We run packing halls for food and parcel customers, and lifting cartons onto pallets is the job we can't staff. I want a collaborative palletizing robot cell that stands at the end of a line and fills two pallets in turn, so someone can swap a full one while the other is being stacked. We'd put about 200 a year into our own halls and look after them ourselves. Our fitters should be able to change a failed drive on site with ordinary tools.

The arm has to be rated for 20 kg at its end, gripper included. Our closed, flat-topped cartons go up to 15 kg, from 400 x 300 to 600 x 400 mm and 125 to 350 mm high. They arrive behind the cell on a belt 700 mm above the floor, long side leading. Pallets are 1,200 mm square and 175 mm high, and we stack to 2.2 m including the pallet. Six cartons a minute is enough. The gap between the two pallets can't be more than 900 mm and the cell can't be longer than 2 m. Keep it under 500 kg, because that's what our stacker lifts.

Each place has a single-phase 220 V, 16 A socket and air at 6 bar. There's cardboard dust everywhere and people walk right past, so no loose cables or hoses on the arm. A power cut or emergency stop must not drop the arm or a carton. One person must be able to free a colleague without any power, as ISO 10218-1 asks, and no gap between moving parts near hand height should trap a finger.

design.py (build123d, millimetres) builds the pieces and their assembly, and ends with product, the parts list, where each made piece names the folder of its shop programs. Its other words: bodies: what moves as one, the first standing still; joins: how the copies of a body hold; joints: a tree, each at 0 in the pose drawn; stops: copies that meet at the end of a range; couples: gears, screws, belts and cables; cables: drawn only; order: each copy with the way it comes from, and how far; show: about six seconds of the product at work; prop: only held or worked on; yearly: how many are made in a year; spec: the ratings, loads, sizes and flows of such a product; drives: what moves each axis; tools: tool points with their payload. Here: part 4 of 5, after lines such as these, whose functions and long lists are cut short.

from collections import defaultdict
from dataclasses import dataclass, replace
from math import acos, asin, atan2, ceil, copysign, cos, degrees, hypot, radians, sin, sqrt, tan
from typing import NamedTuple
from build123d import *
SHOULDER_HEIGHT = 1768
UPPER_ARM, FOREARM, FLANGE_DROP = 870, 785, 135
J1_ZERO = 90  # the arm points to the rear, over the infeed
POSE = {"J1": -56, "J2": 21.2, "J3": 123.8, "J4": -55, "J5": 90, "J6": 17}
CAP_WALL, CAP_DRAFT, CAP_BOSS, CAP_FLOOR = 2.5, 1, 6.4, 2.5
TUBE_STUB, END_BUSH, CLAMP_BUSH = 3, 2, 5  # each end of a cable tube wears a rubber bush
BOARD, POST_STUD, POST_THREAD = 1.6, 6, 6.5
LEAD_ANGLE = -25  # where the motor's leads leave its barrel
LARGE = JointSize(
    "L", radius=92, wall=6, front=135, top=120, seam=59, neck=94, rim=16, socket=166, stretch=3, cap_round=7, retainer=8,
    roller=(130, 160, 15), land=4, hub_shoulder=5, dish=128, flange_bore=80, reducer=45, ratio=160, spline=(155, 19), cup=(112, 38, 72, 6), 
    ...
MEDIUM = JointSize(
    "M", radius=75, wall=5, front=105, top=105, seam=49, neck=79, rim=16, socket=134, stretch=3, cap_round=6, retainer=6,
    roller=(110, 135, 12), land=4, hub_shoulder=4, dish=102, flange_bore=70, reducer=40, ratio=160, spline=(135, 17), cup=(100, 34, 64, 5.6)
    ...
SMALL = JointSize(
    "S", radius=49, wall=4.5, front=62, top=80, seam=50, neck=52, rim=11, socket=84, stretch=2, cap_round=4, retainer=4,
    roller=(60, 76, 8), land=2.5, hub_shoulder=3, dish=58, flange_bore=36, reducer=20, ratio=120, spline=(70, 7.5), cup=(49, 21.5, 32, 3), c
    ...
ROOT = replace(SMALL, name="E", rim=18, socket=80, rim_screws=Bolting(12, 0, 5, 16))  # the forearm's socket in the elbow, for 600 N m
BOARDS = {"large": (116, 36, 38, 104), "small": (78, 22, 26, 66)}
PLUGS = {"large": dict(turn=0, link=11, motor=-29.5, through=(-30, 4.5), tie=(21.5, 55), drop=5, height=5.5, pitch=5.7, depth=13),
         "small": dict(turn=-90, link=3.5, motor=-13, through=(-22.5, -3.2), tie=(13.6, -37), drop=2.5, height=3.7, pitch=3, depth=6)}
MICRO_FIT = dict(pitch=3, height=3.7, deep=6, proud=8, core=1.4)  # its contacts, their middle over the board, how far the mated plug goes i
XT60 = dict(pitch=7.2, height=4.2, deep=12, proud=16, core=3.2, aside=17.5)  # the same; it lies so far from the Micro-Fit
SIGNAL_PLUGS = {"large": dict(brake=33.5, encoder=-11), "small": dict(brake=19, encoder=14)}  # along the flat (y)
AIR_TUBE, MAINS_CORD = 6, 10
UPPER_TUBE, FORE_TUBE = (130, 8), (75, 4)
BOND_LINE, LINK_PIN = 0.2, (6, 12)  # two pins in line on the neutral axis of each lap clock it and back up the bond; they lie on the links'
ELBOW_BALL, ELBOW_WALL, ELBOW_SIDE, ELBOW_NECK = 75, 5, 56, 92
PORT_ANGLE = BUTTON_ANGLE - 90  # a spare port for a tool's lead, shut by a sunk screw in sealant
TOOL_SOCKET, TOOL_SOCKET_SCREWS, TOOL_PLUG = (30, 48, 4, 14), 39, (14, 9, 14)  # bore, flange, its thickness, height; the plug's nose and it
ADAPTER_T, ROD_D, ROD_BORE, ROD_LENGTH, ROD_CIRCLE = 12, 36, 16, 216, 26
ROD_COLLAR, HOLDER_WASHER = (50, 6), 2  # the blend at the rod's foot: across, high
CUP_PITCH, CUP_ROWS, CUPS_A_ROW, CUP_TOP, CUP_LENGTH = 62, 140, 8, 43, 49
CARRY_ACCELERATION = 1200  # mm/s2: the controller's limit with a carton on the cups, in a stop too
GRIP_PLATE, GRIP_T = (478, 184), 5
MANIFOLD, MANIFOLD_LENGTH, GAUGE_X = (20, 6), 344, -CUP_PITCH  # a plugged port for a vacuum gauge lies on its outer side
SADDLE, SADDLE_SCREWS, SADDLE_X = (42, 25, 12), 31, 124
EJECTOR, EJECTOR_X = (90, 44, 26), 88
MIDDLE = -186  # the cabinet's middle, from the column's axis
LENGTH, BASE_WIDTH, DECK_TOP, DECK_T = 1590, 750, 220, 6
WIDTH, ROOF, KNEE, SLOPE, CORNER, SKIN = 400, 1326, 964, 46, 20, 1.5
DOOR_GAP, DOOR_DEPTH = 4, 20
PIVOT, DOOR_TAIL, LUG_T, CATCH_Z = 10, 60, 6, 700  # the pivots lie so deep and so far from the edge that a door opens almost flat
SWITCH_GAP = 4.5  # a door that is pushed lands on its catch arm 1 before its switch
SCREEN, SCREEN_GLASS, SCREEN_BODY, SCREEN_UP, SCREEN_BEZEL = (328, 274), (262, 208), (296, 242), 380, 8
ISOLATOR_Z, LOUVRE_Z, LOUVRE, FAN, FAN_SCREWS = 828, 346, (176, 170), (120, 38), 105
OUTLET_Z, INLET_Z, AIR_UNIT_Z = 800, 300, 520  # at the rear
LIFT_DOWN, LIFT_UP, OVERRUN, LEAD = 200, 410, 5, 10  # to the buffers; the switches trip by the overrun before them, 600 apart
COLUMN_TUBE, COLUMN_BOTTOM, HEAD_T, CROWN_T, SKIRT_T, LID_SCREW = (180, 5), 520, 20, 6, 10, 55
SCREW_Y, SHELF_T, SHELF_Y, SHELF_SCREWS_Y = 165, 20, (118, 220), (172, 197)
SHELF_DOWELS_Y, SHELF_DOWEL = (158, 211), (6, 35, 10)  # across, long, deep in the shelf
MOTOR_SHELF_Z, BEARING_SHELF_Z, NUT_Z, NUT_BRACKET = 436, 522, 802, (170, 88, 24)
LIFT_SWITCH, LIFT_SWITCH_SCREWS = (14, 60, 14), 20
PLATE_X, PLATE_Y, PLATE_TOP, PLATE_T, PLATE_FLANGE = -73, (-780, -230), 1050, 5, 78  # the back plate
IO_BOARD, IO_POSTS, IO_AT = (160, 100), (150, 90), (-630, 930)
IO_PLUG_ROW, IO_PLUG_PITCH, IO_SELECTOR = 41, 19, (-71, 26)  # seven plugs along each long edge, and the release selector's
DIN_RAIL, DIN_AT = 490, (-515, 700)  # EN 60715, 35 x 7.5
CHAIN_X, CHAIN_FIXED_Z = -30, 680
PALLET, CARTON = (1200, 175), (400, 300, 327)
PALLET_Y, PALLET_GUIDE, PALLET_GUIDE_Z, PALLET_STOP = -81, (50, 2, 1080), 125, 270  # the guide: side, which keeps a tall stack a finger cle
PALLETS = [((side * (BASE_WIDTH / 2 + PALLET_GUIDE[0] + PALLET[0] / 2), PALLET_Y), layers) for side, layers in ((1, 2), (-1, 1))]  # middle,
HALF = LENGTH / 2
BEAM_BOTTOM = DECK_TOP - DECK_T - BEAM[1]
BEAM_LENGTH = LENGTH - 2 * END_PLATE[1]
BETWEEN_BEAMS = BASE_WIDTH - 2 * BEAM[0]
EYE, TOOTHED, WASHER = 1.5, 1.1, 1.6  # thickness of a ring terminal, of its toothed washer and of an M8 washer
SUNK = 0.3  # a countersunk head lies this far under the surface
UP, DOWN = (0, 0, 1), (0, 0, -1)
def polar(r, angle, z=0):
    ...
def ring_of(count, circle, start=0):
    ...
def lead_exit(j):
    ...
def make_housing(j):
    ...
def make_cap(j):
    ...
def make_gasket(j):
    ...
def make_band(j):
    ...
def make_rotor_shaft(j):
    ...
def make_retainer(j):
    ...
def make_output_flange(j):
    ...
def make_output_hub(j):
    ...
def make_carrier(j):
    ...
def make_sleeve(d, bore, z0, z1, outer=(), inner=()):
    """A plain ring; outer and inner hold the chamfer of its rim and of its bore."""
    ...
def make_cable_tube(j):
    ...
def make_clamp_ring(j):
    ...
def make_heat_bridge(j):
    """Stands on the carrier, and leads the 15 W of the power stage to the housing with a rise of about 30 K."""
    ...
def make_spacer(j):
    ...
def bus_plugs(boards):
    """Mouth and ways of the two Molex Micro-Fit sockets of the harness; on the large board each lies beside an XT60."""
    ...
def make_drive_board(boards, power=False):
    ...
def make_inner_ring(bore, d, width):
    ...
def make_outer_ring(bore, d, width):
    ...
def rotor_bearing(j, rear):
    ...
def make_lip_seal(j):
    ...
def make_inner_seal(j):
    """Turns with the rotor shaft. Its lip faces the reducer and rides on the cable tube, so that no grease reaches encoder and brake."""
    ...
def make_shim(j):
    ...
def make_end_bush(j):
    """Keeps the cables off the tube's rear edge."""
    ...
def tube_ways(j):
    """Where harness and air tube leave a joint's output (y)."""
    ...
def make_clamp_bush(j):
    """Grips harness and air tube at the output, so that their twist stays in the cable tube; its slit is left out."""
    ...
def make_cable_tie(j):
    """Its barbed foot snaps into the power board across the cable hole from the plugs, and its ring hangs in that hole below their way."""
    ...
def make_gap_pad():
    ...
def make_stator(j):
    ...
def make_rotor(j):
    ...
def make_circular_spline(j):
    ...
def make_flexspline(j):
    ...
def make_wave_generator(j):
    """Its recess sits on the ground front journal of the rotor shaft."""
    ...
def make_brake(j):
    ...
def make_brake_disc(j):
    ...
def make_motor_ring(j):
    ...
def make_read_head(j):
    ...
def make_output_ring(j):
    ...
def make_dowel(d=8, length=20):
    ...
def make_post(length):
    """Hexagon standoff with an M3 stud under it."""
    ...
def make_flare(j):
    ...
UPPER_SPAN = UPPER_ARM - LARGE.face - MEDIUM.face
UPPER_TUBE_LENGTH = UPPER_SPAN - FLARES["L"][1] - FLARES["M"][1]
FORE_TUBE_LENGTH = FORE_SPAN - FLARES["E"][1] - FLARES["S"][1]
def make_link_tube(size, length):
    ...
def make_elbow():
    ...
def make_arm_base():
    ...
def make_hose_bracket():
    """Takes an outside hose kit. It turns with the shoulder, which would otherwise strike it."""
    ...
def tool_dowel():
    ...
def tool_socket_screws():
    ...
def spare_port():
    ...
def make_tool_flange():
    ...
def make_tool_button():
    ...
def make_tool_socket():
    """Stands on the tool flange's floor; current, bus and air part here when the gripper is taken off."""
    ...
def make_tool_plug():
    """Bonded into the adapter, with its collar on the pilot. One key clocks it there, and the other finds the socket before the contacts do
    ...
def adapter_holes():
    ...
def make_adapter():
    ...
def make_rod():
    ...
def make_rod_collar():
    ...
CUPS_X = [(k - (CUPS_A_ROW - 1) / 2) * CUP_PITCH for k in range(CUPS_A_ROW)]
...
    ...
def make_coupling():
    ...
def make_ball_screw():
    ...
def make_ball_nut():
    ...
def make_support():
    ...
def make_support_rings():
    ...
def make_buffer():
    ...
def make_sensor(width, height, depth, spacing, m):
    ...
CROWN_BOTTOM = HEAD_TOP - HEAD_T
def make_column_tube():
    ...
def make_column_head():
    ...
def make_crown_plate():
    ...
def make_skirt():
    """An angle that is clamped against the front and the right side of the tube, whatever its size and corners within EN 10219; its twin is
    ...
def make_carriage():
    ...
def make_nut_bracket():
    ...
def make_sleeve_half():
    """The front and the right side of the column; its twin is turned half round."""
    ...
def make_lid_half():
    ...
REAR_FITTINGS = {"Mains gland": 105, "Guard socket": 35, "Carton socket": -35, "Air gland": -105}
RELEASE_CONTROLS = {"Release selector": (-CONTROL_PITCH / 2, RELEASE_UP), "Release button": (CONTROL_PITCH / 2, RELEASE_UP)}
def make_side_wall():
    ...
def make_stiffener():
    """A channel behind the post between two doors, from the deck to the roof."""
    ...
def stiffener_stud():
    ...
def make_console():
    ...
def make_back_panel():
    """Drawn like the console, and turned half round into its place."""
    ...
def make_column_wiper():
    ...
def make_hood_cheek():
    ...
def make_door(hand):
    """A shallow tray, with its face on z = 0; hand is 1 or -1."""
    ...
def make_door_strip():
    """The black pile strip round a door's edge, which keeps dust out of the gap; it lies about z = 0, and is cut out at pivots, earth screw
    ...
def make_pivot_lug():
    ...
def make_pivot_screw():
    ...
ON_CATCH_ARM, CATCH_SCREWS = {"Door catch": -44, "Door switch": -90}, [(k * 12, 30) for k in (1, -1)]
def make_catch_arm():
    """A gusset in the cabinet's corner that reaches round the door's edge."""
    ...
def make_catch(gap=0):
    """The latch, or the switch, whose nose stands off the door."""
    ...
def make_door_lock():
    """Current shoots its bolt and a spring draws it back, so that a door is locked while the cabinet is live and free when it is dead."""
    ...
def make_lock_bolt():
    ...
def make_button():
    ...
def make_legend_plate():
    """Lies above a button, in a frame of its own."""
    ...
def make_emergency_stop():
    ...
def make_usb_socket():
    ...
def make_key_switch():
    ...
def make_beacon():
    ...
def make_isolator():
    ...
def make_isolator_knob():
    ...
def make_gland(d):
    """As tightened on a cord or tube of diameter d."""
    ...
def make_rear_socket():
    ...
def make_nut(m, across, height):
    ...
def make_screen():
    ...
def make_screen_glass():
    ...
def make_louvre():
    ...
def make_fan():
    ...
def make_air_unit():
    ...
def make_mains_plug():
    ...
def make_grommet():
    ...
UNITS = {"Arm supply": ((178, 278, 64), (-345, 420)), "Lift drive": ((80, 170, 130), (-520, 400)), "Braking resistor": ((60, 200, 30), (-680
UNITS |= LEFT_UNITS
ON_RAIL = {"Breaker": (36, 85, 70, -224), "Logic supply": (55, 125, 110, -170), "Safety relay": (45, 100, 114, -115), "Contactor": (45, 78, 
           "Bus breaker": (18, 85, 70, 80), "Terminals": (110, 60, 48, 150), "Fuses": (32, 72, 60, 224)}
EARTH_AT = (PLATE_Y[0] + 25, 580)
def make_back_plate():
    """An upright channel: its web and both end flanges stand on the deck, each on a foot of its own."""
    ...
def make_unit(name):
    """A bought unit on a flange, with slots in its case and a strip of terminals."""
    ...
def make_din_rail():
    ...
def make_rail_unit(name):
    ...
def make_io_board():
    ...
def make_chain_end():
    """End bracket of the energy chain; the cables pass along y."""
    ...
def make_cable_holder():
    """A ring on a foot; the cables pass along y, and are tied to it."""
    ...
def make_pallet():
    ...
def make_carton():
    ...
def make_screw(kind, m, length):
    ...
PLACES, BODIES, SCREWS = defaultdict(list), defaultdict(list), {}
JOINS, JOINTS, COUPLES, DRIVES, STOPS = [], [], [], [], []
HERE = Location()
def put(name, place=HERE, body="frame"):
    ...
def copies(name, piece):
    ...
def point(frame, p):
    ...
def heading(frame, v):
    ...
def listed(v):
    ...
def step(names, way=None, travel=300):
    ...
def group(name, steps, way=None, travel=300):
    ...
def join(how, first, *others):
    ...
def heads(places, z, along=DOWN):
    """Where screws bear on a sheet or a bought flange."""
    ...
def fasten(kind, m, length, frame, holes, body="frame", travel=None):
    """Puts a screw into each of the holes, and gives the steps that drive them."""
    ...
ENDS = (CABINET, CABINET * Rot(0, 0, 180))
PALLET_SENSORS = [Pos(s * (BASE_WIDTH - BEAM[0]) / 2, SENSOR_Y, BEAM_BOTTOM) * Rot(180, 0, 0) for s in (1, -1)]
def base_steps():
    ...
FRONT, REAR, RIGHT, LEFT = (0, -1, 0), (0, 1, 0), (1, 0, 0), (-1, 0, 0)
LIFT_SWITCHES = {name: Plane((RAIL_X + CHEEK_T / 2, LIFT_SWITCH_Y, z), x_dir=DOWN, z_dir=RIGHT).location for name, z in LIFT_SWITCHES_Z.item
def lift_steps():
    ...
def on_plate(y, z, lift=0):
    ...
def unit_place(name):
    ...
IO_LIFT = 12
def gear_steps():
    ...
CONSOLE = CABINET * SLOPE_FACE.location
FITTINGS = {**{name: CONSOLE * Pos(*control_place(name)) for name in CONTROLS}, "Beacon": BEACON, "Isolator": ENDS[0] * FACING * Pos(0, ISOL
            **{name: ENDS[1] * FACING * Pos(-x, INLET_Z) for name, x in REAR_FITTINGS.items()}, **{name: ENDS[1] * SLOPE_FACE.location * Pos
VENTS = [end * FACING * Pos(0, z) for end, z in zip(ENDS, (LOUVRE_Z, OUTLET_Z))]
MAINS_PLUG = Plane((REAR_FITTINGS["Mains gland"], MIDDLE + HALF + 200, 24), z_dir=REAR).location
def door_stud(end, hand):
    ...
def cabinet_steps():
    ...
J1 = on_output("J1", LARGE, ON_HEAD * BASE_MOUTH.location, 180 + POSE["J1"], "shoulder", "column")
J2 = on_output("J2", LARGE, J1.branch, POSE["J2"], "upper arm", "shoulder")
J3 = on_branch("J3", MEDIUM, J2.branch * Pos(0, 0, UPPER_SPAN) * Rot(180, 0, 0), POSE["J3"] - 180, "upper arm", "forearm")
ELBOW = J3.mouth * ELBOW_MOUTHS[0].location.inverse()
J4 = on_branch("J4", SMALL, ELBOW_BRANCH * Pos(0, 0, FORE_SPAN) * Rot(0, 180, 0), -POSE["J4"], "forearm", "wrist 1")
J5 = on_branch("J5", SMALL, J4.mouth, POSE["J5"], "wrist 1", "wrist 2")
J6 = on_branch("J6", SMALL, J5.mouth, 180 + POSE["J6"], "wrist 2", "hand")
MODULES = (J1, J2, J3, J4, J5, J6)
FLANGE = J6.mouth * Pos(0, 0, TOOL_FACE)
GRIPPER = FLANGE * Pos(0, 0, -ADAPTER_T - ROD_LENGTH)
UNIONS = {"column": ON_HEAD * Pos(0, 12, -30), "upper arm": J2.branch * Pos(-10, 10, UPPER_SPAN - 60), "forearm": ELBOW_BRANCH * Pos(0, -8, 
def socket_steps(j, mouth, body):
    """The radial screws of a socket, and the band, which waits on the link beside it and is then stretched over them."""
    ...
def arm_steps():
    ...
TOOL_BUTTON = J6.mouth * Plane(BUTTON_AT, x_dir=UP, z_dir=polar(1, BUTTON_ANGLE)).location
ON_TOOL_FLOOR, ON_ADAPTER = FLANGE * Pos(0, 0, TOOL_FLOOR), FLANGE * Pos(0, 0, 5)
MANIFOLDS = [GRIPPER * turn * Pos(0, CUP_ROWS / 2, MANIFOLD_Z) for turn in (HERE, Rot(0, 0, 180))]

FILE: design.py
def gripper_steps():
    flange, button, dowel = put("Tool flange", J6.mouth, "hand"), put("Tool button", TOOL_BUTTON, "hand"), put("Dowel", FLANGE * Pos(*tool_dowel(), -11), "hand")
    join("press", flange, dowel)
    join("glue", flange, button)  # bedded in sealant
    port = J6.mouth * Plane(spare_port().at, z_dir=polar(1, PORT_ANGLE)).offset(-SUNK).location
    steps = group("tool flange", [step(flange), step(put("Tool socket", ON_TOOL_FLOOR, "hand"), UP, 100), *fasten("Cap", 3, 10, ON_TOOL_FLOOR, heads(tool_socket_screws(), TOOL_SOCKET[2]), "hand", 100)], DOWN, 100)
    steps += [*socket_steps(SMALL, J6.mouth, "hand"), step(button, heading(TOOL_BUTTON, UP), 60), step(put("Port plug", port, "hand"), heading(port, UP), 40), step(dowel, DOWN, 60)]
    adapter, plug = put("Adapter", FLANGE, "hand"), put("Tool plug", ON_ADAPTER, "hand")
    join("glue", plug, adapter)
    rod, collar = put("Rod", GRIPPER, "hand"), put("Rod collar", GRIPPER, "hand")
    join("glue", collar, rod)
    steps += group("rod", [step(rod), step(collar, DOWN, 60), step(adapter, UP, 60), *fasten("Cap", 4, 20, FLANGE, adapter_holes()[7:], "hand"), step(plug, UP, 60)], DOWN, 100)
    steps += fasten("Cap", 8, 16, FLANGE, adapter_holes()[:6], "hand")
    carrier, bush = put("Gripper plate", GRIPPER, "hand"), put("Plate bush", GRIPPER, "hand")
    join("press", bush, carrier)
    frame, cups = [step(carrier), step(bush, DOWN, 30)], []
    for place in MANIFOLDS:
        ports = [(place * Plane(h.at, z_dir=-Vector(h.along)).location, h.tap) for h in manifold_holes()[CUPS_A_ROW - 2:]]
        stems = [put("Cup stem", place * Pos(x, 0, -MANIFOLD[0] / 2), "hand") for x in CUPS_X[1:-1]]
        row = [step(put("Manifold", place, "hand")), step(stems, DOWN, 60), *(step(put(f"Push fitting M{m}", p, "hand"), heading(p, UP), 60) for p, m in ports)]
        row.append(step(put("Gauge plug", place * Plane(gauge_port().at, z_dir=REAR).location, "hand"), heading(place, REAR), 30))
        frame += group(f"row {len(PLACES['Manifold'])}", row, DOWN, 100)
        for s in (1, -1):
            saddle = place * Plane((s * SADDLE_X - SADDLE[2] / 2, 0, MANIFOLD[0] / 2), x_dir=REAR, z_dir=RIGHT).location
            holder = place * Pos(s * CUPS_X[-1], 0, MANIFOLD[0] / 2) * Rot(0, 0, 90 - 90 * s)
            stems.insert(len(stems) * (s > 0), put("Cup holder", holder, "hand"))
            frame += [step(put("Saddle", saddle, "hand"), DOWN, 100), *fasten("Button", 4, 16, place, heads([(s * SADDLE_X, k * SADDLE_SCREWS / 2) for k in (1, -1)], -MANIFOLD_Z), "hand"),
                      step(stems[-(s > 0)], DOWN, 100), step(put("Holder washer", holder * Pos(0, 0, GRIP_T), "hand"), UP, 60),
                      step(put("Holder nut", holder * Pos(0, 0, GRIP_T + HOLDER_WASHER), "hand"), UP, 60)]
        for stem, x in zip(stems, CUPS_X):
            cups.append(put("Suction cup", place * Pos(x, 0, -CUP_TOP - MANIFOLD_Z), "hand"))
            join("press", cups[-1], stem)
    frame += [step(cups, DOWN, 60), step(put("Ejector", GRIPPER * Pos(EJECTOR_X, 0, -GRIP_T), "hand"), DOWN, 150), *fasten("Button", 4, 12, GRIPPER, heads(EJECTOR_SCREWS, 0), "hand")]
    return steps + group("gripper", frame, DOWN, 100) + fasten("Cap", 4, 16, GRIPPER, heads(ring_of(4, ROD_CIRCLE, 45), -GRIP_T, UP), "hand")


def pallet_steps():
    steps = []
    for k, ((x, y), layers) in enumerate(PALLETS):
        body = f"pallet {k + 1}"
        under = [put("Pallet", Pos(x, y, 0), body)] * 12
        steps.append(step(under[0], FRONT, 1600))
        for layer in range(layers):
            cartons = [put("Carton", Pos(x + (i - 1) * CARTON[0], y + (n - 1.5) * CARTON[1], PALLET[1] + layer * CARTON[2]), body) for i in range(3) for n in range(4)]
            JOINS.extend([a, b, "rests"] for a, b in zip(cartons, under))
            steps.append(step(under := cartons, UP, 400))
        JOINTS.append({"name": body, "type": "slide", "on": "frame", "moves": body, "at": [x, y, 0], "axis": FRONT, "range": [0, 1600], "loose": True})
    return steps


ORDER = base_steps() + lift_steps() + gear_steps() + cabinet_steps() + arm_steps() + gripper_steps() + pallet_steps()


# ================================================================ Cables and air
CABLES = []


def cable(d, finish, *way):
    """Lays a cable through corners (body, point), each rounded to three diameters."""
    bodies, points = zip(*((body, Vector(p)) for body, p in way))
    legs = [(b - a).normalized() for a, b in zip(points, points[1:])]
    through = [(bodies[0], points[0], legs[0])]
    for body, corner, before, after in zip(bodies[1:], points[1:], legs, legs[1:]):
        reach = 3 * d * tan(acos(max(-1, min(1, before.dot(after)))) / 2)
        through += [(body, corner - before * reach, before), (body, corner + after * reach, after)]
    through.append((bodies[-1], points[-1], legs[-1]))
    kept = [b for a, b in zip([None] + through, through) if a is None or (a[1] - b[1]).length > 0.3]
    CABLES.append({"d": d, "finish": finish, "through": [[body, listed(p), listed(v)] for body, p, v in kept]})


def on(body, frame, *points):
    return [(body, point(frame, p)) for p in points]


def side_lane(j):
    """The middle of the gap between the motor's barrel and the housing."""
    return (j.motor_barrel / 2 + j.radius - j.wall) / 2


def plug_level(j):
    return j.power_z + BOARD + PLUGS[j.boards]["height"]


def down_the_tube(m, frame, at, y):
    """From the rear of a joint's cable tube through the clamp bush at its output; the tube takes the twist."""
    j = m.size
    return on(m.housing_body, frame, (*at, j.tube_end - 8)) + on(m.output_body, m.output, (0, y, j.tube_front + 4), (0, y, j.tube_front - CLAMP_BUSH - 2.5))


def air_way(m):
    """From a joint's branch over its boards to its output."""
    j, (lane, at) = m.size, (3, (3, 0)) if m.size is SMALL else (-4.5, (0, -4.5))
    crest = j.top - CAP_WALL - AIR_TUBE / 2 - 0.5
    return on(m.housing_body, m.housing, (side_lane(j), lane, 0), (side_lane(j), lane, crest), (*at, crest)) + down_the_tube(m, m.housing, at, tube_ways(j)[1])


def side_plug(m):
    """From a joint's branch up past its boards; in a wrist it goes on round a post."""
    j, y, flat, level = m.size, PLUGS[m.size.boards]["link"], BOARDS[m.size.boards][2], plug_level(m.size)
    if j is SMALL:
        return on(m.housing_body, m.plugs, polar(side_lane(j), 78), polar(side_lane(j), 78, level), (flat + 9.5, 24, level), (flat + 9.5, y, level))
    return on(m.housing_body, m.plugs, (side_lane(j), y, 0), (side_lane(j), y, level), (flat - 0.5, y, level))


def from_tie(m):
    """The sleeved harness, from its tie to the joint's output."""
    j, plugs = m.size, PLUGS[m.size.boards]
    at = (0, plugs["through"][1])
    return on(m.housing_body, m.plugs, (*at, j.power_z + BOARD - plugs["drop"])) + down_the_tube(m, m.plugs, at, tube_ways(j)[0])


def pigtail(m):
    """The harness's loose cores: straight out of the mated plugs, across the cable hole, and down into the tie."""
    j, plugs, ((x, y), _) = m.size, PLUGS[m.size.boards], bus_plugs(m.size.boards)[1]
    top, pitch = j.power_z + BOARD, MICRO_FIT["pitch"]
    contacts = [(y + (1.5 - k) * pitch, row * pitch / 2) for row in (-1, 1) for k in range(4)[::-row]]
    if j is LARGE:  # the 48 V comes by the XT60
        cores = [(MICRO_FIT, at, polar(3.3, 115 + 26 * k)) for k, at in enumerate(sorted(contacts, reverse=True)[2:])]
        cores += [(XT60, (y + XT60["aside"] + s * XT60["pitch"] / 2, 0), polar(2.1, s * 52)) for s in (1, -1)]
    else:
        cores = [(MICRO_FIT, at, polar(1.85, 112.5 + 45 * k)) for k, at in enumerate(contacts)]
    for plug, (across, rise), (dx, dy, _) in cores:
        level, ring = top + plug["height"] + rise, (dx, plugs["through"][1] + dy)
        cable(plug["core"], "purple rubber", *on(m.housing_body, m.plugs, (x - plug["deep"], across, level), (x + plug["proud"] + plug["core"], across, level), (*ring, level), (*ring, top - plugs["drop"] - 2.5)))


def joint_leads(m):
    j, plugs, flat = m.size, PLUGS[m.size.boards] | SIGNAL_PLUGS[m.size.boards], BOARDS[m.size.boards][2]
    lay = lambda frame, *points: on(m.housing_body, frame, *points)
    z, out, level = lead_exit(j), j.motor_barrel / 2 + 3 * j.lead, plug_level(j)
    for side, finish in enumerate(("red rubber", "white rubber", "black rubber"), -1):  # the three phases
        y, low = plugs["motor"] + side * plugs["pitch"], j.carrier_top + 10 + side * plugs["pitch"]
        way = lay(m.housing * Rot(0, 0, LEAD_ANGLE), *((r, side * j.lead, height) for r, height in ((j.stator[0] / 2 - 2.5, z), (out, z), (out, low if j is SMALL else level))))
        rise = sqrt(out**2 - y**2)  # in a wrist they run round the brake, and rise before their plug
        onward = [polar(out, 35, low), polar(out, 8, low), (rise, y, low), (rise, y, level)] if j is SMALL else [(flat + 2, y, level)]
        cable(j.lead, finish, *way, *lay(m.plugs, *onward, (flat - plugs["depth"], y, level)))
    x = max(flat, j.brake[0] / 2) + 7
    for y, start, end in ((plugs["brake"], j.carrier_top + 9, level - 1), (plugs["encoder"], j.brake_top + 3, j.logic_z + BOARD + 1.5)):
        cable(2, "grey rubber", *lay(m.housing, polar(j.brake[0] / 2, degrees(atan2(y, x)), start), (x, y, start), (x, y, end), (flat, y, end)))


CHAIN_LEGS = (PLATE_Y[1] + 19.5, COLUMN_TUBE[1] - COLUMN_TUBE[0] / 2 + 19.5)


def chain_loop(x):
    """Down from the back plate, and up again into the column; the loop is long enough for the whole stroke."""
    (fixed, moving), radius = CHAIN_LEGS, (CHAIN_LEGS[1] - CHAIN_LEGS[0]) / 2
    middle = COLUMN_BOTTOM - LIFT_DOWN / 2 - 5
    return [("frame", (x, fixed, CHAIN_FIXED_Z - 15)), *(("frame", (x, (fixed + moving) / 2 - radius * cos(radians(a)) / cos(radians(15)), middle - radius * sin(radians(a)) / cos(radians(15)))) for a in range(15, 180, 30)),
            ("column", (x, moving, COLUMN_BOTTOM + 10))]


def up_the_column(x):
    return [*chain_loop(x), ("column", (x, CHAIN_LEGS[1], COLUMN_BOTTOM + 150)), ("column", (x - CHAIN_X, 0, CROWN_BOTTOM - 100))]


def terminal(name, across=0, end=1, copy=0):
    """A point on the terminals of a unit on the back plate."""
    if name in UNITS:
        _, height, depth = UNITS[name][0]
        return point(unit_place(name), (across, height / 2 - 16, depth + 8))
    _, height, depth, *offsets = ON_RAIL[name]
    return on_plate(DIN_AT[0] + offsets[copy] + across, DIN_AT[1] + end * (height / 2 - 9), 0.7 * depth).position


def io_plug(k):
    """Plugs 0 to 6 lie along the lower edge, 7 to 13 along the upper."""
    return (k % 7 - 3) * IO_PLUG_PITCH, IO_PLUG_ROW * (1 if k > 6 else -1)


def io(k):
    return point(on_plate(*IO_AT, IO_LIFT), (*io_plug(k), BOARD + 7))


def wire(d, finish, start, end, lane):
    """Inside the cabinet: along the points of start, out to the plane x = lane, across, and in to a terminal."""
    start = start if isinstance(start, list) else [start]
    last = Vector(start[-1])
    square = [(lane, end.Y, last.Z)] if min(abs(end.Y - last.Y), abs(end.Z - last.Z)) > 6 * d else []
    cable(d, finish, *on("frame", HERE, *map(tuple, start), (lane, last.Y, last.Z), *square, (lane, end.Y, end.Z), tuple(end)))


def behind(name, length, further=16):
    return [point(FITTINGS[name], (0, 0, -length)), point(FITTINGS[name], (0, 0, -length - further))]


def over_the_plate(name, across):
    """From a terminal on the back plate's left face, up past its top edge."""
    start, lane = terminal(name, across), 18 - WIDTH / 2
    return [start, (lane, start.Y, start.Z), (lane, start.Y, PLATE_TOP + 30)]


BUNDLE = [*((11 * column, 11 * row) for row in range(3) for column in (-1, 0, 1)), (-5.5, 16.5), (5.5, 16.5)]


def floor_wire(slot, d, finish, start, entry, *end):
    """From the rear: at y = entry into one of the places of the bundle on the deck, through the holders, and up to a terminal."""
    (rear, _), (front, _), _ = HOLDERS
    dx, z = BUNDLE[slot][0], DECK_TOP + 35 + BUNDLE[slot][1]
    last, goal = Vector(start[-1]), Vector(end[0])
    drop = [(rear + dx, entry, last.Z)] if last.Z > z + 60 else []
    cable(d, finish, *on("frame", HERE, *map(tuple, start), *drop, (rear + dx, entry, z), (rear + dx, 130, z), (front + dx, 60, z), (front + dx, goal.Y, z), (front + dx, goal.Y, goal.Z), *map(tuple, end)))


def earth_wiring():
    """From the cord to the terminals, and on to back plate, frame, shell and each door."""
    colour, deck = "#b5c81e rubber", Vector(*DECK_EARTH, DECK_TOP + 2)
    wire(4, colour, [p + Vector(4, 0, 3) for p in behind("Isolator", 60, 20)], terminal("Terminals", -33, -1), 116)
    wire(4, colour, terminal("Terminals", -45, -1), on_plate(EARTH_AT[0] + 5, EARTH_AT[1], 2).position, 142)
    start = terminal("Terminals", -20, -1)
    cable(4, colour, *on("frame", HERE, tuple(start), (80, start.Y, start.Z), (80, start.Y, deck.Z), (80, deck.Y, deck.Z), tuple(deck + Vector(5, 0, 0))))
    for k, (end, side) in enumerate(zip(ENDS, (1, -1))):
        stud = point(end * stiffener_stud().location, (0, 0, 2))
        cable(4, colour, *on("frame", HERE, tuple(deck + Vector(side * 5, 0, 0)), (side * 165, deck.Y, deck.Z), (side * 165, stud.Y, deck.Z), (side * 165, stud.Y, stud.Z), (stud.X - side * 5, stud.Y, stud.Z)))
        for n, hand in enumerate((1, -1), 2 * k + 1):
            eye, slack = door_stud(end, hand).position + Vector(-side * 5, 0, 2), DECK_TOP + 45
            cable(3, colour, *on("frame", HERE, (stud.X - side * 5, stud.Y, stud.Z), (side * 140, stud.Y, slack), (side * 140, eye.Y, slack)), *on(f"door {n}", HERE, (side * 160, eye.Y, eye.Z), tuple(eye)))


def backup_wiring():
    """What carries a stop through a loss of mains, and opens a brake without it."""
    for d, finish, start, end, lane in ((4, "blue rubber", ("Backup unit", 50), ("Logic supply", -10), 88), (4, "blue rubber", ("Backup unit", -50), ("Fuses",), 82),
                                        (8, "red rubber", ("Bus buffer", -40), ("Brake chopper", 8), 60), (4, "yellow rubber", ("Bus buffer", 0), ("Safety relay", 12), 104),
                                        (3, "red rubber", ("Release supply", 20), ("Fuses", -10), 76)):
        wire(d, finish, over_the_plate(*start), terminal(*end), lane)
    wire(4, "blue rubber", terminal("Backup unit", 30), terminal("Release supply", -20), 28 - WIDTH / 2)
    wire(4, "blue rubber", terminal("Logic supply", -20), terminal("Safety relay", -12), 64)  # not buffered: it tells of mains loss, and feeds the locks
    wire(4, "blue rubber", terminal("Terminals", 50, -1), terminal("Lift drive", 28), 84)  # the lift drive's 24 V, and its brake release
    wire(3, "red rubber", terminal("Terminals", -40), terminal("Contactor", 16, 1, 1), 52)  # the release button's way through both mirror contacts
    wire(3, "red rubber", terminal("Contactor", 16), terminal("Fuses", 14), 46)
    selector, button = ([*way, Vector(way[-1].X, way[-1].Y, CATCH_Z - 80)] for way in (behind(name, 40) for name in RELEASE_CONTROLS))
    floor_wire(9, 4, "grey rubber", selector, 520, point(on_plate(*IO_AT, IO_LIFT), (*IO_SELECTOR, BOARD + 7)))
    floor_wire(10, 4, "red rubber", button, 530, terminal("Terminals", -27))


def cabinet_wiring():
    isolator, cord, rear = behind("Isolator", 60, 36), MAINS_PLUG.position, MIDDLE + HALF
    lead_in = [cord, (cord.X, rear + 110, cord.Z), (cord.X, rear + 110, INLET_Z), (cord.X, rear - 50, INLET_Z)]
    floor_wire(0, MAINS_CORD, "black rubber", lead_in, 480, (5, PLATE_Y[0] - 10, ISOLATOR_Z - 4), (5, isolator[0].Y, ISOLATOR_Z - 4))
    wire(8, "black rubber", [p + Vector(-4, 0, 5) for p in isolator], terminal("Breaker"), 100)
    mains = [(("Breaker", 8, -1), ("Contactor", -10, -1), 100), (("Breaker", -8, -1), ("Logic supply", 10, -1), 85), (("Contactor", -10, 1), ("Contactor", 0, 1, 1), 70),
             (("Contactor", 12, -1, 1), ("Arm supply", -60), 110), (("Contactor", -8, -1, 1), ("Lift drive", -20), 98)]
    bus = [(("Arm supply", 50), ("Brake chopper", 10, -1), 122), (("Brake chopper", -10, -1), ("Braking resistor",), 134), (("Brake chopper", -14, 1), ("Bus breaker",), 70), (("Bus breaker", 0, -1), ("Terminals", -8, -1), 60)]
    low = [(("Fuses", 0, -1), ("Terminals", 35, -1), 40), (("Terminals", 5), ("Controller", 60), 60), (("Terminals", -15), ("Safety relay", 5), 96),
           (("Safety relay", -5, -1), ("Contactor", 14, -1), 78), (("Safety relay", 5, -1), ("Contactor", -18, -1, 1), 89)]
    data = [(("Controller", 30), ("Terminals", 18), 72), (("Controller", -20), ("Lift drive", -5), 146)]
    stop = [(("Safety relay", 16), ("Controller", 80), 116), (("Safety relay", 16, -1), ("Lift drive", -28), 152)]  # instant contacts and the monitor's outputs; safe torque off
    release = [(("Fuses", 10), ("Safety relay", -16), 108), (("Safety relay", -16, -1), ("Terminals", 8, -1), 68)]  # 48 V for gates and brakes
    for d, finish, runs in ((7, "black rubber", mains), (8, "red rubber", bus), (4, "blue rubber", low), (5, "green rubber", data), (4, "yellow rubber", stop), (3, "red rubber", release)):
        for a, b, lane in runs:
            wire(d, finish, terminal(*a), terminal(*b), lane)
    earth_wiring()
    backup_wiring()
    wire(4, "blue rubber", terminal("Terminals", -3), io(6), 104)
    wire(5, "green rubber", terminal("Terminals", -33), io(13), 50)
    for k, (d, finish, end) in enumerate(((5, "green rubber", terminal("Controller", -50)), (4, "blue rubber", terminal("Terminals", 28)))):
        wire(d, finish, [point(CONSOLE, (40 + 30 * k, SCREEN_UP + 60, z)) for z in (-42, -66)], end, 112 + 8 * k)
    wire(4, "yellow rubber", behind("Emergency stop", 48, 14), terminal("Safety relay", -5), 128)
    wire(4, "yellow rubber", [p + Vector(5, 0, 0) for p in behind("Reset button", 40, 30)], terminal("Safety relay"), 124)
    wire(4, "black rubber", behind("USB socket", 28), terminal("Controller", 0), 138)
    for k, name in enumerate(("Reset button", "Start button", "Pause button", "Power lamp", "Key switch")):
        wire(4, "grey rubber", behind(name, 40), io(7 + k), 132 + 5 * k)
    wire(4, "grey rubber", behind("Beacon", 30, 130), io(12), 157)
    fans = [[point(vent, (0, 0, -SKIN - FAN[1] - z)) for z in (0, 20)] for vent in VENTS]  # the front one blows in, the rear one out
    wire(4, "blue rubber", fans[0], io(4), 156)
    sensors = [[point(place, (0, SENSOR[1] / 2, SENSOR[2] / 2)), point(place, (0, SENSOR_Y - y, SENSOR[2] / 2)), (x, y, BEAM_BOTTOM - SENSOR[2] / 2), (x, y, DECK_TOP + 20)] for place, (x, y) in zip(PALLET_SENSORS, GROMMETS)]
    wire(4, "grey rubber", [*sensors[0], (GROMMETS[0][0], PLATE_Y[0] + 60, DECK_TOP + 20)], io(2), 115)
    wire(4, "grey rubber", [*sensors[1], (GROMMETS[1][0], PLATE_Y[0] - 40, DECK_TOP + 20)], io(3), 150)

    for place in PLACES["Door lock"]:  # each lock's pair goes on in the cable of its door's switch
        for finish, z in (("brown rubber", 1), ("blue rubber", -1)):
            cable(1.5, finish, *on("frame", place, (34, 26.5, z), (34, 52, z), (ON_CATCH_ARM["Door switch"] + 8, 52, z), (ON_CATCH_ARM["Door switch"] + 8, 38, z)))
    right_front, right_rear, left_rear, left_front = ([point(place, (0, y, 0)) for y in (38, 58)] for place in PLACES["Door switch"])
    wire(4, "yellow rubber", right_front[0], terminal("Safety relay", 8), 128)
    wire(4, "yellow rubber", [*left_front, left_front[1] + Vector(0, -40, 0)], terminal("Safety relay", -8), 120)
    floor_wire(3, 4, "yellow rubber", [*right_rear, right_rear[1] + Vector(0, 45, 0)], 490, terminal("Safety relay", 8, -1))
    floor_wire(8, 4, "yellow rubber", [*left_rear, (left_rear[1].X, 500, left_rear[1].Z), (left_rear[1].X, 500, CATCH_Z - 60)], 500, terminal("Safety relay", -8, -1))
    floor_wire(4, 4, "yellow rubber", behind("Guard socket", 22, 30), 470, terminal("Safety relay", 0, -1))
    floor_wire(7, 4, "grey rubber", behind("Carton socket", 22, 45), 480, io(0))
    floor_wire(6, 4, "blue rubber", fans[1], 510, io(5))
    home, limit = ([point(place, (0, LIFT_SWITCH[1] / 2 + y, z)) for y in (0, 20)] for place, z in zip(LIFT_SWITCHES.values(), (10, 4)))
    floor_wire(1, 4, "grey rubber", home, 255, io(1))
    cable(4, "grey rubber", *on("frame", HERE, *map(tuple, limit), *((p.X, p.Y, home[0].Z) for p in limit[::-1])))  # it goes on in the home switch's cable
    for k, (d, finish) in enumerate(((8, "orange rubber"), (6, "green rubber"))):
        x, y, z = 20 * k - 10, SHELF_Y[1] + 60 + 30 * k, MOTOR_SHELF_Z - 133
        floor_wire(2 + 3 * k, d, finish, [(x, SCREW_Y + 53, z), (x, y, z), (x, y, z + 52 + 14 * k)], y, terminal("Lift drive", 8 + 14 * k))

def arm_wiring():
    """Each length of harness stays with the joint that it runs through, held by the tie on its board and by its clamp bush, and is unplugged under the next cap."""
    for m in MODULES:
        joint_leads(m)
        pigtail(m)
    cable(24, "black plastic", *chain_loop(CHAIN_X))
    start, over = terminal("Terminals", 45), CHAIN_FIXED_Z + 110
    feed = on("frame", HERE, tuple(start), (40, start.Y, start.Z), (40, start.Y, over), (40, CHAIN_LEGS[0], over), (CHAIN_X + 5, CHAIN_LEGS[0], over))
    cable(LARGE.harness, "purple rubber", *feed, *up_the_column(CHAIN_X + 5), *from_tie(J1)[::-1])
    cable(LARGE.harness, "purple rubber", *side_plug(J1)[::-1], *from_tie(J2)[::-1])
    cable(MEDIUM.harness, "purple rubber", *side_plug(J2)[::-1], *on("upper arm", J2.branch, (20, 0, UPPER_SPAN / 2)), *side_plug(J3))
    cable(SMALL.harness, "purple rubber", *from_tie(J3), *on("forearm", ELBOW, (0, tube_ways(MEDIUM)[0], 0)), *side_plug(J4))
    for before, after in ((J4, J5), (J5, J6)):
        cable(SMALL.harness, "purple rubber", *from_tie(before), *side_plug(after))
    inlet, port = EJECTOR_X - EJECTOR[0] / 2, 7 - GRIP_T - EJECTOR[2]
    (cord, air), top, under = tube_ways(SMALL), TOOL_SOCKET[3], -TOOL_PLUG[2]
    cable(SMALL.harness, "purple rubber", *from_tie(J6), *on("hand", ON_TOOL_FLOOR, (0, cord, top)))
    cable(4, "purple rubber", *on("hand", ON_ADAPTER, (0, 4, under)), *on("hand", GRIPPER, (0, 4, 20), (0, 4, -GRIP_T - 11), (inlet - 12, 8, -GRIP_T - 8), (inlet + 3, 8, -GRIP_T - 8)))
    for finish, side in (("brown rubber", 1), ("blue rubber", -1)):  # the two leads of the tool button join the harness in the socket
        cable(1.2, finish, *on("hand", TOOL_BUTTON, (0, side, -18), (0, side, -23), (-5, side, -29), (-5, side, TOOL_SOCKET[0] / 2 - SMALL.radius)))
    flat, y, z = BOARDS["small"][2], -SIGNAL_PLUGS["small"]["encoder"], SMALL.logic_z + BOARD + 3  # they leave it again between the boards of J6
    cable(1.2, "grey rubber", *on(J6.housing_body, J6.housing, (PLUGS["small"]["through"][1], 0, z), (12, y - 8, z), (flat + 8, y - 8, z), (flat + 8, y, z), (flat, y, z)))

    gland, rear = REAR_FITTINGS["Air gland"], MIDDLE + HALF
    supply = on("frame", HERE, (-47, rear + 28, AIR_UNIT_Z), (gland, rear + 28, AIR_UNIT_Z), (gland, rear + 70, AIR_UNIT_Z - 80), (gland, rear + 70, INLET_Z), (gland, rear - 60, INLET_Z),
                (-168, rear - 120, INLET_Z - 25), (-168, CHAIN_LEGS[0], INLET_Z - 25), (-168, CHAIN_LEGS[0], over), (CHAIN_X - 5, CHAIN_LEGS[0], over))
    into, out_of = (lambda body: on(body, UNIONS[body], (0, 0, -30), (0, 0, -2))), (lambda body: on(body, UNIONS[body], (0, 0, 2), (0, 0, 30)))
    for length in ([*supply, *up_the_column(CHAIN_X - 5), *into("column")],
                   [*out_of("column"), *air_way(J1)[::-1], *air_way(J2)[::-1], *on("upper arm", J2.branch, (0, 4.5, 60)), *into("upper arm")],
                   [*out_of("upper arm"), *air_way(J3), *on("forearm", ELBOW, (0, tube_ways(MEDIUM)[1], 0)), *into("forearm")],
                   [*out_of("forearm"), *air_way(J4), *air_way(J5), *air_way(J6), *on("hand", ON_TOOL_FLOOR, (0, air, top - 10))],
                   [*on("hand", ON_ADAPTER, (0, air, under + 10), (0, air, under - 10)), *on("hand", GRIPPER, (-2, 0, port), (inlet + 8, 0, port))]):
        cable(AIR_TUBE, "#3c8ce6 plastic", *length)
    for side, place in zip((1, -1), MANIFOLDS):
        fitting = CUP_ROWS / 2 - MANIFOLD[0] / 2
        cable(AIR_TUBE, "white plastic", *on("hand", GRIPPER, (inlet + 8, side * 15, port), (0, side * 15, port), (0, side * (fitting - 16), MANIFOLD_Z), (0, side * (fitting - 3), MANIFOLD_Z)))
        for s in (1, -1):
            cable(AIR_TUBE, "white plastic", *on("hand", place, (s * (MANIFOLD_LENGTH / 2 + 3), 0, 0), (s * (CUPS_X[-1] - 6), 0, 0)))


cabinet_wiring()
arm_wiring()


def cups_at(x, y, z, lift, turn=0, tilt=0):
    """Joint values that bring the cups to a point, looking down, with the gripper at an angle to x."""
    aside, hand = LARGE.face + LARGE.nose - MEDIUM.nose - ELBOW_SIDE - MEDIUM.rim + SMALL.nose + SMALL.face, SMALL.nose + SMALL.face
    swing = (degrees(atan2(y, x) - asin(aside / hypot(x, y))) + 80) % 360 - 80
    out = sqrt(x * x + y * y - aside**2) - hand
    up = z + FLANGE_DROP + ADAPTER_T + ROD_LENGTH + CUP_TOP + CUP_LENGTH - SHOULDER_HEIGHT - lift
    bend = acos((out**2 + up**2 - UPPER_ARM**2 - FOREARM**2) / (2 * UPPER_ARM * FOREARM))
    lean = atan2(out, up) - atan2(FOREARM * sin(bend), UPPER_ARM + FOREARM * cos(bend))
    angles = {"J1": swing - J1_ZERO, "J2": degrees(lean), "J3": degrees(bend), "J4": 90 - degrees(lean + bend), "J5": 90 + tilt, "J6": turn - swing}
    return {"lift": lift, **{name: round(angle - POSE[name], 1) for name, angle in angles.items()}}


def carrying(distance):
    """Seconds for a smooth move with a carton."""
    return ceil(10 * sqrt(6 * distance / CARRY_ACCELERATION)) / 10


INFEED = (0, 1200, 700 + CARTON[2])  # cartons come along y, long side first: the rows lie across the conveyor, and no cup meets the next carton in the queue
SHOW = [{"move": cups_at(*place), "seconds": seconds} for *place, seconds in (
    (*INFEED, -150, 0, 0.9), (0, 1200, 1250, -50, 0, carrying(230)), (*PALLETS[0][0], 1300, 50, 0, carrying(1850)), (*PALLETS[0][0], PALLET[1] + 3 * CARTON[2], -30, 0, carrying(150)),
    (1000, 400, 1800, 130, 0, 20, 1), (*PALLETS[1][0], 1600, 0, 180, 1.9), (*PALLETS[1][0], PALLET[1] + 2 * CARTON[2], -190, 180, 1.1))]


if __name__ == "__main__":
    assembly = Compound(children=[
        *copies("Deck", make_deck()),  # Deck
        *copies("Side beam", make_beam(BEAM_LENGTH, side_beam_holes())),  # Side beam
        *copies("Cross beam", make_beam(BETWEEN_BEAMS)),  # Cross beam
        *copies("End plate", make_end_plate()),  # End plate
        *copies("Mast pad", make_mast_pad()),  # Mast pad
        *copies("Foot plate", make_foot_plate()),  # Foot plate
        *copies("Pallet guide", make_pallet_guide()),  # Pallet guide
        *copies("Pallet stop", make_beam(PALLET_STOP)),  # Pallet stop
        *copies("Tube plug", make_tube_plug()),  # Tube plug
        *copies("Pallet sensor", make_sensor(*SENSOR, SENSOR_SCREWS, 3)),  # Pallet sensor
        *copies("Foot pad", make_levelling_foot()),  # Foot pad
        *copies("Foot stem", make_foot_stem()),  # Foot stem
        *copies("Foot nut", make_nut(20, 30, 10)),  # Foot nut
        *copies("Bracket pad", make_bracket_pad()),  # Bracket pad
        *copies("Floor bracket", make_floor_bracket()),  # Floor bracket
        *copies("Washer", make_sleeve(16, 8.4, 0, WASHER)),  # Washer
        *copies("Mast foot", make_mast_foot()),  # Mast foot
        *copies("Mast web", make_mast_web()),  # Mast web
        *copies("Mast cheek", make_mast_cheek()),  # Mast cheek
        *copies("Shelf dowel", make_dowel(*SHELF_DOWEL[:2])),  # Shelf dowel
        *copies("Rail", make_rail()),  # Rail
        *copies("Rail block", make_rail_block()),  # Rail block
        *copies("Lift servo", make_servo()),  # Lift servo
        *copies("Lift servo shaft", make_servo_shaft()),  # Lift servo shaft
        *copies("Coupling", make_coupling()),  # Coupling
        *copies("Motor shelf", make_shelf("motor")),  # Motor shelf
        *copies("Ball screw", make_ball_screw()),  # Ball screw
        *copies("Ball nut", make_ball_nut()),  # Ball nut
        *copies("Screw support", make_support()),  # Screw support
        *copies("Support inner rings", make_support_rings()),  # Support inner rings
        *copies("Buffer", make_buffer()),  # Buffer
        *copies("Bearing shelf", make_shelf("bearing")),  # Bearing shelf
        *copies("Locknut", make_nut(20, 30, 11)),  # Locknut
        *copies("Top shelf", make_shelf("top")),  # Top shelf
        *copies("Screw bearing outer ring", make_outer_ring(20, 42, 12)),  # Screw bearing outer ring
        *copies("Screw bearing inner ring", make_inner_ring(20, 42, 12)),  # Screw bearing inner ring
        *copies("Home switch", make_sensor(*LIFT_SWITCH, LIFT_SWITCH_SCREWS, 5)),  # Home switch
        *copies("Limit switch", make_sensor(*LIFT_SWITCH, LIFT_SWITCH_SCREWS, 5)),  # Limit switch
        *copies("Column tube", make_column_tube()),  # Column tube
        *copies("Column head", make_column_head()),  # Column head
        *copies("Skirt", make_skirt()),  # Skirt
        *copies("Carriage", make_carriage()),  # Carriage
        *copies("Nut bracket", make_nut_bracket()),  # Nut bracket
        *copies("Crown plate", make_crown_plate()),  # Crown plate
        *copies("Chain end", make_chain_end()),  # Chain end
        *copies("Sleeve half", make_sleeve_half()),  # Sleeve half
        *copies("Back plate", make_back_plate()),  # Back plate
        *copies("Arm supply", make_unit("Arm supply")),  # Arm supply
        *copies("Lift drive", make_unit("Lift drive")),  # Lift drive
        *copies("Braking resistor", make_unit("Braking resistor")),  # Braking resistor
        *copies("Controller", make_unit("Controller")),  # Controller
        *copies("Backup unit", make_unit("Backup unit")),  # Backup unit
        *copies("Bus buffer", make_unit("Bus buffer")),  # Bus buffer
        *copies("Release supply", make_unit("Release supply")),  # Release supply
        *copies("Mounting rail", make_din_rail()),  # Mounting rail
        *copies("Breaker", make_rail_unit("Breaker")),  # Breaker
        *copies("Logic supply", make_rail_unit("Logic supply")),  # Logic supply
        *copies("Safety relay", make_rail_unit("Safety relay")),  # Safety relay
        *copies("Contactor", make_rail_unit("Contactor")),  # Contactor
        *copies("Brake chopper", make_rail_unit("Brake chopper")),  # Brake chopper
        *copies("Bus breaker", make_rail_unit("Bus breaker")),  # Bus breaker
        *copies("Terminals", make_rail_unit("Terminals")),  # Terminals
        *copies("Fuses", make_rail_unit("Fuses")),  # Fuses
        *copies("Earth lug", make_sleeve(11, 5.3, 0, EYE)),  # Earth lug
        *copies("Toothed washer", make_sleeve(12, 5.1, 0, TOOTHED)),  # Toothed washer
        *copies("Post 12", make_post(12)),  # Post 12
        *copies("IO board", make_io_board()),  # IO board
        *copies("Cable holder", make_cable_holder()),  # Cable holder
        *copies("Grommet", make_grommet()),  # Grommet
        *copies("Console", make_console()),  # Console
        *copies("Back panel", make_back_panel()),  # Back panel
        *copies("Side wall", make_side_wall()),  # Side wall
        *copies("Hood cheek", make_hood_cheek()),  # Hood cheek
        *copies("Stiffener", make_stiffener()),  # Stiffener
        *copies("Door left", make_door(1)),  # Door left
        *copies("Catch arm", make_catch_arm()),  # Catch arm
        *copies("Pivot lug", make_pivot_lug()),  # Pivot lug
        *copies("Door catch", make_catch()),  # Door catch
        *copies("Door switch", make_catch(SWITCH_GAP)),  # Door switch
        *copies("Door lock", make_door_lock()),  # Door lock
        *copies("Lock bolt", make_lock_bolt()),  # Lock bolt
        *copies("Door strip", make_door_strip()),  # Door strip
        *copies("Column wiper", make_column_wiper()),  # Column wiper
        *copies("Earth nut", make_nut(5, 8, 4.7)),  # Earth nut
        *copies("Pivot spacer", make_sleeve(10, 5.3, 0, DOOR_GAP)),  # Pivot spacer
        *copies("Pivot screw", make_pivot_screw()),  # Pivot screw
        *copies("Door right", make_door(-1)),  # Door right
        *copies("Emergency stop", make_emergency_stop()),  # Emergency stop
        *copies("Panel nut", make_nut(22, 27, 6)),  # Panel nut
        *copies("USB socket", make_usb_socket()),  # USB socket
        *copies("Power lamp", make_button()),  # Power lamp
        *copies("Key switch", make_key_switch()),  # Key switch
        *copies("Reset button", make_button()),  # Reset button
        *copies("Start button", make_button()),  # Start button
        *copies("Pause button", make_button()),  # Pause button
        *copies("Beacon", make_beacon()),  # Beacon
        *copies("Isolator", make_isolator()),  # Isolator
        *copies("Isolator knob", make_isolator_knob()),  # Isolator knob
        *copies("Mains gland", make_gland(MAINS_CORD)),  # Mains gland
        *copies("Gland nut", make_nut(20, 24, 6)),  # Gland nut
        *copies("Guard socket", make_rear_socket()),  # Guard socket
        *copies("Carton socket", make_rear_socket()),  # Carton socket
        *copies("Air gland", make_gland(AIR_TUBE)),  # Air gland
        *copies("Release selector", make_key_switch()),  # Release selector
        *copies("Release button", make_button()),  # Release button
        *copies("Legend plate", make_legend_plate()),  # Legend plate
        *copies("Touchscreen", make_screen()),  # Touchscreen
        *copies("Screen glass", make_screen_glass()),  # Screen glass
        *copies("Louvre", make_louvre()),  # Louvre
        *copies("Fan", make_fan()),  # Fan
        *copies("Air unit", make_air_unit()),  # Air unit
        *copies("Mains plug", make_mains_plug()),  # Mains plug
        *copies("Dowel", make_dowel()),  # Dowel
        *copies("Housing L", make_housing(LARGE)),  # Housing L
        *copies("Stator L", make_stator(LARGE)),  # Stator L
        *copies("Carrier L", make_carrier(LARGE)),  # Carrier L
        *copies("Circular spline L", make_circular_spline(LARGE)),  # Circular spline L
        *copies("Retainer L", make_retainer(LARGE)),  # Retainer L
        *copies("Lip seal L", make_lip_seal(LARGE)),  # Lip seal L
        *copies("Brake L", make_brake(LARGE)),  # Brake L
        *copies("Swing brake L", make_brake(LARGE)),  # Swing brake L
        *copies("Swing brake disc L", make_brake_disc(LARGE)),  # Swing brake disc L
        *copies("Read head L", make_read_head(LARGE)),  # Read head L
        *copies("Rotor shaft L", make_rotor_shaft(LARGE)),  # Rotor shaft L
        *copies("Rotor L", make_rotor(LARGE)),  # Rotor L
        *copies("Dowel L", make_dowel(LARGE.dowel, 2 * LARGE.dowel)),  # Dowel L
        *copies("Wave generator L", make_wave_generator(LARGE)),  # Wave generator L
        *copies("Brake disc L", make_brake_disc(LARGE)),  # Brake disc L
        *copies("Motor ring L", make_motor_ring(LARGE)),  # Motor ring L
        *copies("Output hub L", make_output_hub(LARGE)),  # Output hub L
        *copies("Flexspline L", make_flexspline(LARGE)),  # Flexspline L
        *copies("Clamp ring L", make_clamp_ring(LARGE)),  # Clamp ring L
        *copies("Inner seal L", make_inner_seal(LARGE)),  # Inner seal L
        *copies("Cable tube L", make_cable_tube(LARGE)),  # Cable tube L
        *copies("Output flange L", make_output_flange(LARGE)),  # Output flange L
        *copies("Output ring L", make_output_ring(LARGE)),  # Output ring L
        *copies("Front bearing L outer ring", make_outer_ring(*rotor_bearing(LARGE, 0))),  # Front bearing L outer ring
        *copies("Front bearing L inner ring", make_inner_ring(*rotor_bearing(LARGE, 0))),  # Front bearing L inner ring
        *copies("Rear bearing L outer ring", make_outer_ring(*rotor_bearing(LARGE, 1))),  # Rear bearing L outer ring
        *copies("Rear bearing L inner ring", make_inner_ring(*rotor_bearing(LARGE, 1))),  # Rear bearing L inner ring
        *copies("Roller outer ring L", make_outer_ring(*LARGE.roller)),  # Roller outer ring L
        *copies("Roller inner ring L", make_inner_ring(*LARGE.roller)),  # Roller inner ring L
        *copies("End bush L", make_end_bush(LARGE)),  # End bush L
        *copies("Clamp bush L", make_clamp_bush(LARGE)),  # Clamp bush L
        *copies("Cable tie L", make_cable_tie(LARGE)),  # Cable tie L
        *copies("Shim L", make_shim(LARGE)),  # Shim L
        *copies("Heat bridge L", make_heat_bridge(LARGE)),  # Heat bridge L
        *copies("Gap pad", make_gap_pad()),  # Gap pad
        *copies("Post 45", make_post(45)),  # Post 45
        *copies("Logic board large", make_drive_board("large")),  # Logic board large
        *copies("Power board large", make_drive_board("large", power=True)),  # Power board large
        *copies("Arm base", make_arm_base()),  # Arm base
        *copies("Band L", make_band(LARGE)),  # Band L
        *copies("Lid half", make_lid_half()),  # Lid half
        *copies("Hose bracket", make_hose_bracket()),  # Hose bracket
        *copies("Upper arm tube", make_link_tube(UPPER_TUBE, UPPER_TUBE_LENGTH)),  # Upper arm tube
        *copies("Flare L", make_flare(LARGE)),  # Flare L
        *copies("Link pin", make_dowel(*LINK_PIN)),  # Link pin
        *copies("Air union", make_sleeve(11, AIR_TUBE, -16, 16, outer=[1])),  # Air union
        *copies("Flare M", make_flare(MEDIUM)),  # Flare M
        *copies("Housing M", make_housing(MEDIUM)),  # Housing M
        *copies("Stator M", make_stator(MEDIUM)),  # Stator M
        *copies("Carrier M", make_carrier(MEDIUM)),  # Carrier M
        *copies("Circular spline M", make_circular_spline(MEDIUM)),  # Circular spline M
        *copies("Retainer M", make_retainer(MEDIUM)),  # Retainer M
        *copies("Lip seal M", make_lip_seal(MEDIUM)),  # Lip seal M
        *copies("Brake M", make_brake(MEDIUM)),  # Brake M
        *copies("Read head M", make_read_head(MEDIUM)),  # Read head M
        *copies("Rotor shaft M", make_rotor_shaft(MEDIUM)),  # Rotor shaft M
        *copies("Rotor M", make_rotor(MEDIUM)),  # Rotor M
        *copies("Dowel M", make_dowel(MEDIUM.dowel, 2 * MEDIUM.dowel)),  # Dowel M
        *copies("Wave generator M", make_wave_generator(MEDIUM)),  # Wave generator M
        *copies("Brake disc M", make_brake_disc(MEDIUM)),  # Brake disc M
        *copies("Motor ring M", make_motor_ring(MEDIUM)),  # Motor ring M
        *copies("Output hub M", make_output_hub(MEDIUM)),  # Output hub M
        *copies("Flexspline M", make_flexspline(MEDIUM)),  # Flexspline M
        *copies("Clamp ring M", make_clamp_ring(MEDIUM)),  # Clamp ring M
        *copies("Inner seal M", make_inner_seal(MEDIUM)),  # Inner seal M
        *copies("Cable tube M", make_cable_tube(MEDIUM)),  # Cable tube M
        *copies("Output flange M", make_output_flange(MEDIUM)),  # Output flange M
        *copies("Output ring M", make_output_ring(MEDIUM)),  # Output ring M
        *copies("Front bearing M outer ring", make_outer_ring(*rotor_bearing(MEDIUM, 0))),  # Front bearing M outer ring
        *copies("Front bearing M inner ring", make_inner_ring(*rotor_bearing(MEDIUM, 0))),  # Front bearing M inner ring
        *copies("Rear bearing M outer ring", make_outer_ring(*rotor_bearing(MEDIUM, 1))),  # Rear bearing M outer ring
        *copies("Rear bearing M inner ring", make_inner_ring(*rotor_bearing(MEDIUM, 1))),  # Rear bearing M inner ring
        *copies("Roller outer ring M", make_outer_ring(*MEDIUM.roller)),  # Roller outer ring M
        *copies("Roller inner ring M", make_inner_ring(*MEDIUM.roller)),  # Roller inner ring M
        *copies("End bush M", make_end_bush(MEDIUM)),  # End bush M
        *copies("Spacer M", make_spacer(MEDIUM)),  # Spacer M
        *copies("Clamp bush M", make_clamp_bush(MEDIUM)),  # Clamp bush M
        *copies("Cable tie M", make_cable_tie(MEDIUM)),  # Cable tie M
        *copies("Shim M", make_shim(MEDIUM)),  # Shim M
        *copies("Heat bridge M", make_heat_bridge(MEDIUM)),  # Heat bridge M
        *copies("Post 35", make_post(35)),  # Post 35
        *copies("Band M", make_band(MEDIUM)),  # Band M
        *copies("Elbow", make_elbow()),  # Elbow
        *copies("Forearm tube", make_link_tube(FORE_TUBE, FORE_TUBE_LENGTH)),  # Forearm tube
        *copies("Flare E", make_flare(ROOT)),  # Flare E
        *copies("Band E", make_band(ROOT)),  # Band E
        *copies("Flare S", make_flare(SMALL)),  # Flare S
        *copies("Band S", make_band(SMALL)),  # Band S
        *copies("Housing S", make_housing(SMALL)),  # Housing S
        *copies("Stator S", make_stator(SMALL)),  # Stator S
        *copies("Carrier S", make_carrier(SMALL)),  # Carrier S
        *copies("Circular spline S", make_circular_spline(SMALL)),  # Circular spline S
        *copies("Retainer S", make_retainer(SMALL)),  # Retainer S
        *copies("Lip seal S", make_lip_seal(SMALL)),  # Lip seal S
        *copies("Brake S", make_brake(SMALL)),  # Brake S
        *copies("Read head S", make_read_head(SMALL)),  # Read head S
        *copies("Rotor shaft S", make_rotor_shaft(SMALL)),  # Rotor shaft S
        *copies("Rotor S", make_rotor(SMALL)),  # Rotor S
        *copies("Dowel S", make_dowel(SMALL.dowel, 2 * SMALL.dowel)),  # Dowel S
        *copies("Wave generator S", make_wave_generator(SMALL)),  # Wave generator S
        *copies("Brake disc S", make_brake_disc(SMALL)),  # Brake disc S
        *copies("Motor ring S", make_motor_ring(SMALL)),  # Motor ring S
        *copies("Output hub S", make_output_hub(SMALL)),  # Output hub S
        *copies("Flexspline S", make_flexspline(SMALL)),  # Flexspline S
        *copies("Clamp ring S", make_clamp_ring(SMALL)),  # Clamp ring S
        *copies("Inner seal S", make_inner_seal(SMALL)),  # Inner seal S
        *copies("Cable tube S", make_cable_tube(SMALL)),  # Cable tube S
        *copies("Output flange S", make_output_flange(SMALL)),  # Output flange S
        *copies("Output ring S", make_output_ring(SMALL)),  # Output ring S
        *copies("Front bearing S outer ring", make_outer_ring(*rotor_bearing(SMALL, 0))),  # Front bearing S outer ring
        *copies("Front bearing S inner ring", make_inner_ring(*rotor_bearing(SMALL, 0))),  # Front bearing S inner ring
        *copies("Rear bearing S outer ring", make_outer_ring(*rotor_bearing(SMALL, 1))),  # Rear bearing S outer ring
        *copies("Rear bearing S inner ring", make_inner_ring(*rotor_bearing(SMALL, 1))),  # Rear bearing S inner ring
        *copies("Roller outer ring S", make_outer_ring(*SMALL.roller)),  # Roller outer ring S
        *copies("Roller inner ring S", make_inner_ring(*SMALL.roller)),  # Roller inner ring S
        *copies("End bush S", make_end_bush(SMALL)),  # End bush S
        *copies("Clamp bush S", make_clamp_bush(SMALL)),  # Clamp bush S
        *copies("Cable tie S", make_cable_tie(SMALL)),  # Cable tie S
        *copies("Shim S", make_shim(SMALL)),  # Shim S
        *copies("Post 30", make_post(30)),  # Post 30
        *copies("Logic board small", make_drive_board("small")),  # Logic board small
        *copies("Post 8", make_post(8)),  # Post 8
        *copies("Power board small", make_drive_board("small", power=True)),  # Power board small
        *copies("Gasket L", make_gasket(LARGE)),  # Gasket L
        *copies("Cap L", make_cap(LARGE)),  # Cap L
        *copies("Gasket M", make_gasket(MEDIUM)),  # Gasket M
        *copies("Cap M", make_cap(MEDIUM)),  # Cap M
        *copies("Gasket S", make_gasket(SMALL)),  # Gasket S
        *copies("Cap S", make_cap(SMALL)),  # Cap S
        *copies("Tool flange", make_tool_flange()),  # Tool flange
        *copies("Tool button", make_tool_button()),  # Tool button
        *copies("Tool socket", make_tool_socket()),  # Tool socket
        *copies("Tool plug", make_tool_plug()),  # Tool plug
        *copies("Rod", make_rod()),  # Rod
        *copies("Rod collar", make_rod_collar()),  # Rod collar
        *copies("Adapter", make_adapter()),  # Adapter
        *copies("Gripper plate", make_gripper_plate()),  # Gripper plate
        *copies("Plate bush", make_plate_bush()),  # Plate bush
        *copies("Cup stem", make_cup_stem()),  # Cup stem
        *copies("Manifold", make_manifold()),  # Manifold
        *copies("Push fitting M6", make_push_in(6)),  # Push fitting M6
        *copies("Push fitting M10", make_push_in(10)),  # Push fitting M10
        *copies("Gauge plug", make_screw("Button", 5, 6)),  # Gauge plug
        *copies("Port plug", make_screw("Sunk", 6, 12)),  # Port plug
        *copies("Cup holder", make_cup_holder()),  # Cup holder
        *copies("Saddle", make_saddle()),  # Saddle
        *copies("Holder washer", make_sleeve(20, 10.5, 0, HOLDER_WASHER)),  # Holder washer
        *copies("Holder nut", make_nut(10, 16, 5)),  # Holder nut
        *copies("Suction cup", make_cup()),  # Suction cup
        *copies("Ejector", make_ejector()),  # Ejector
        *copies("Pallet", make_pallet()),  # Pallet
        *copies("Carton", make_carton()),  # Carton
        *copies("Button screw M3x6", make_screw("Button", 3, 6)),  # Button screw M3x6
        *copies("Button screw M3x8", make_screw("Button", 3, 8)),  # Button screw M3x8
        *copies("Button screw M4x6", make_screw("Button", 4, 6)),  # Button screw M4x6
        *copies("Button screw M4x10", make_screw("Button", 4, 10)),  # Button screw M4x10
        *copies("Button screw M4x12", make_screw("Button", 4, 12)),  # Button screw M4x12
        *copies("Button screw M4x16", make_screw("Button", 4, 16)),  # Button screw M4x16
        *copies("Button screw M5x6", make_screw("Button", 5, 6)),  # Button screw M5x6
        *copies("Button screw M5x8", make_screw("Button", 5, 8)),  # Button screw M5x8
        *copies("Button screw M5x10", make_screw("Button", 5, 10)),  # Button screw M5x10

        *copies("Button screw M8x25", make_screw("Button", 8, 25)),  # Button screw M8x25
        *copies("Cap screw M3x8", make_screw("Cap", 3, 8)),  # Cap screw M3x8
        *copies("Cap screw M3x10", make_screw("Cap", 3, 10)),  # Cap screw M3x10
        *copies("Cap screw M3x12", make_screw("Cap", 3, 12)),  # Cap screw M3x12
        *copies("Cap screw M3x14", make_screw("Cap", 3, 14)),  # Cap screw M3x14
        *copies("Cap screw M3x30", make_screw("Cap", 3, 30)),  # Cap screw M3x30
        *copies("Cap screw M4x16", make_screw("Cap", 4, 16)),  # Cap screw M4x16
        *copies("Cap screw M4x20", make_screw("Cap", 4, 20)),  # Cap screw M4x20
        *copies("Cap screw M4x25", make_screw("Cap", 4, 25)),  # Cap screw M4x25
        *copies("Cap screw M4x35", make_screw("Cap", 4, 35)),  # Cap screw M4x35
        *copies("Cap screw M4x40", make_screw("Cap", 4, 40)),  # Cap screw M4x40
        *copies("Cap screw M4x45", make_screw("Cap", 4, 45)),  # Cap screw M4x45
        *copies("Cap screw M5x14", make_screw("Cap", 5, 14)),  # Cap screw M5x14
        *copies("Cap screw M5x20", make_screw("Cap", 5, 20)),  # Cap screw M5x20
        *copies("Cap screw M5x25", make_screw("Cap", 5, 25)),  # Cap screw M5x25
        *copies("Cap screw M6x20", make_screw("Cap", 6, 20)),  # Cap screw M6x20
        *copies("Cap screw M6x25", make_screw("Cap", 6, 25)),  # Cap screw M6x25
        *copies("Cap screw M6x30", make_screw("Cap", 6, 30)),  # Cap screw M6x30
        *copies("Cap screw M6x35", make_screw("Cap", 6, 35)),  # Cap screw M6x35
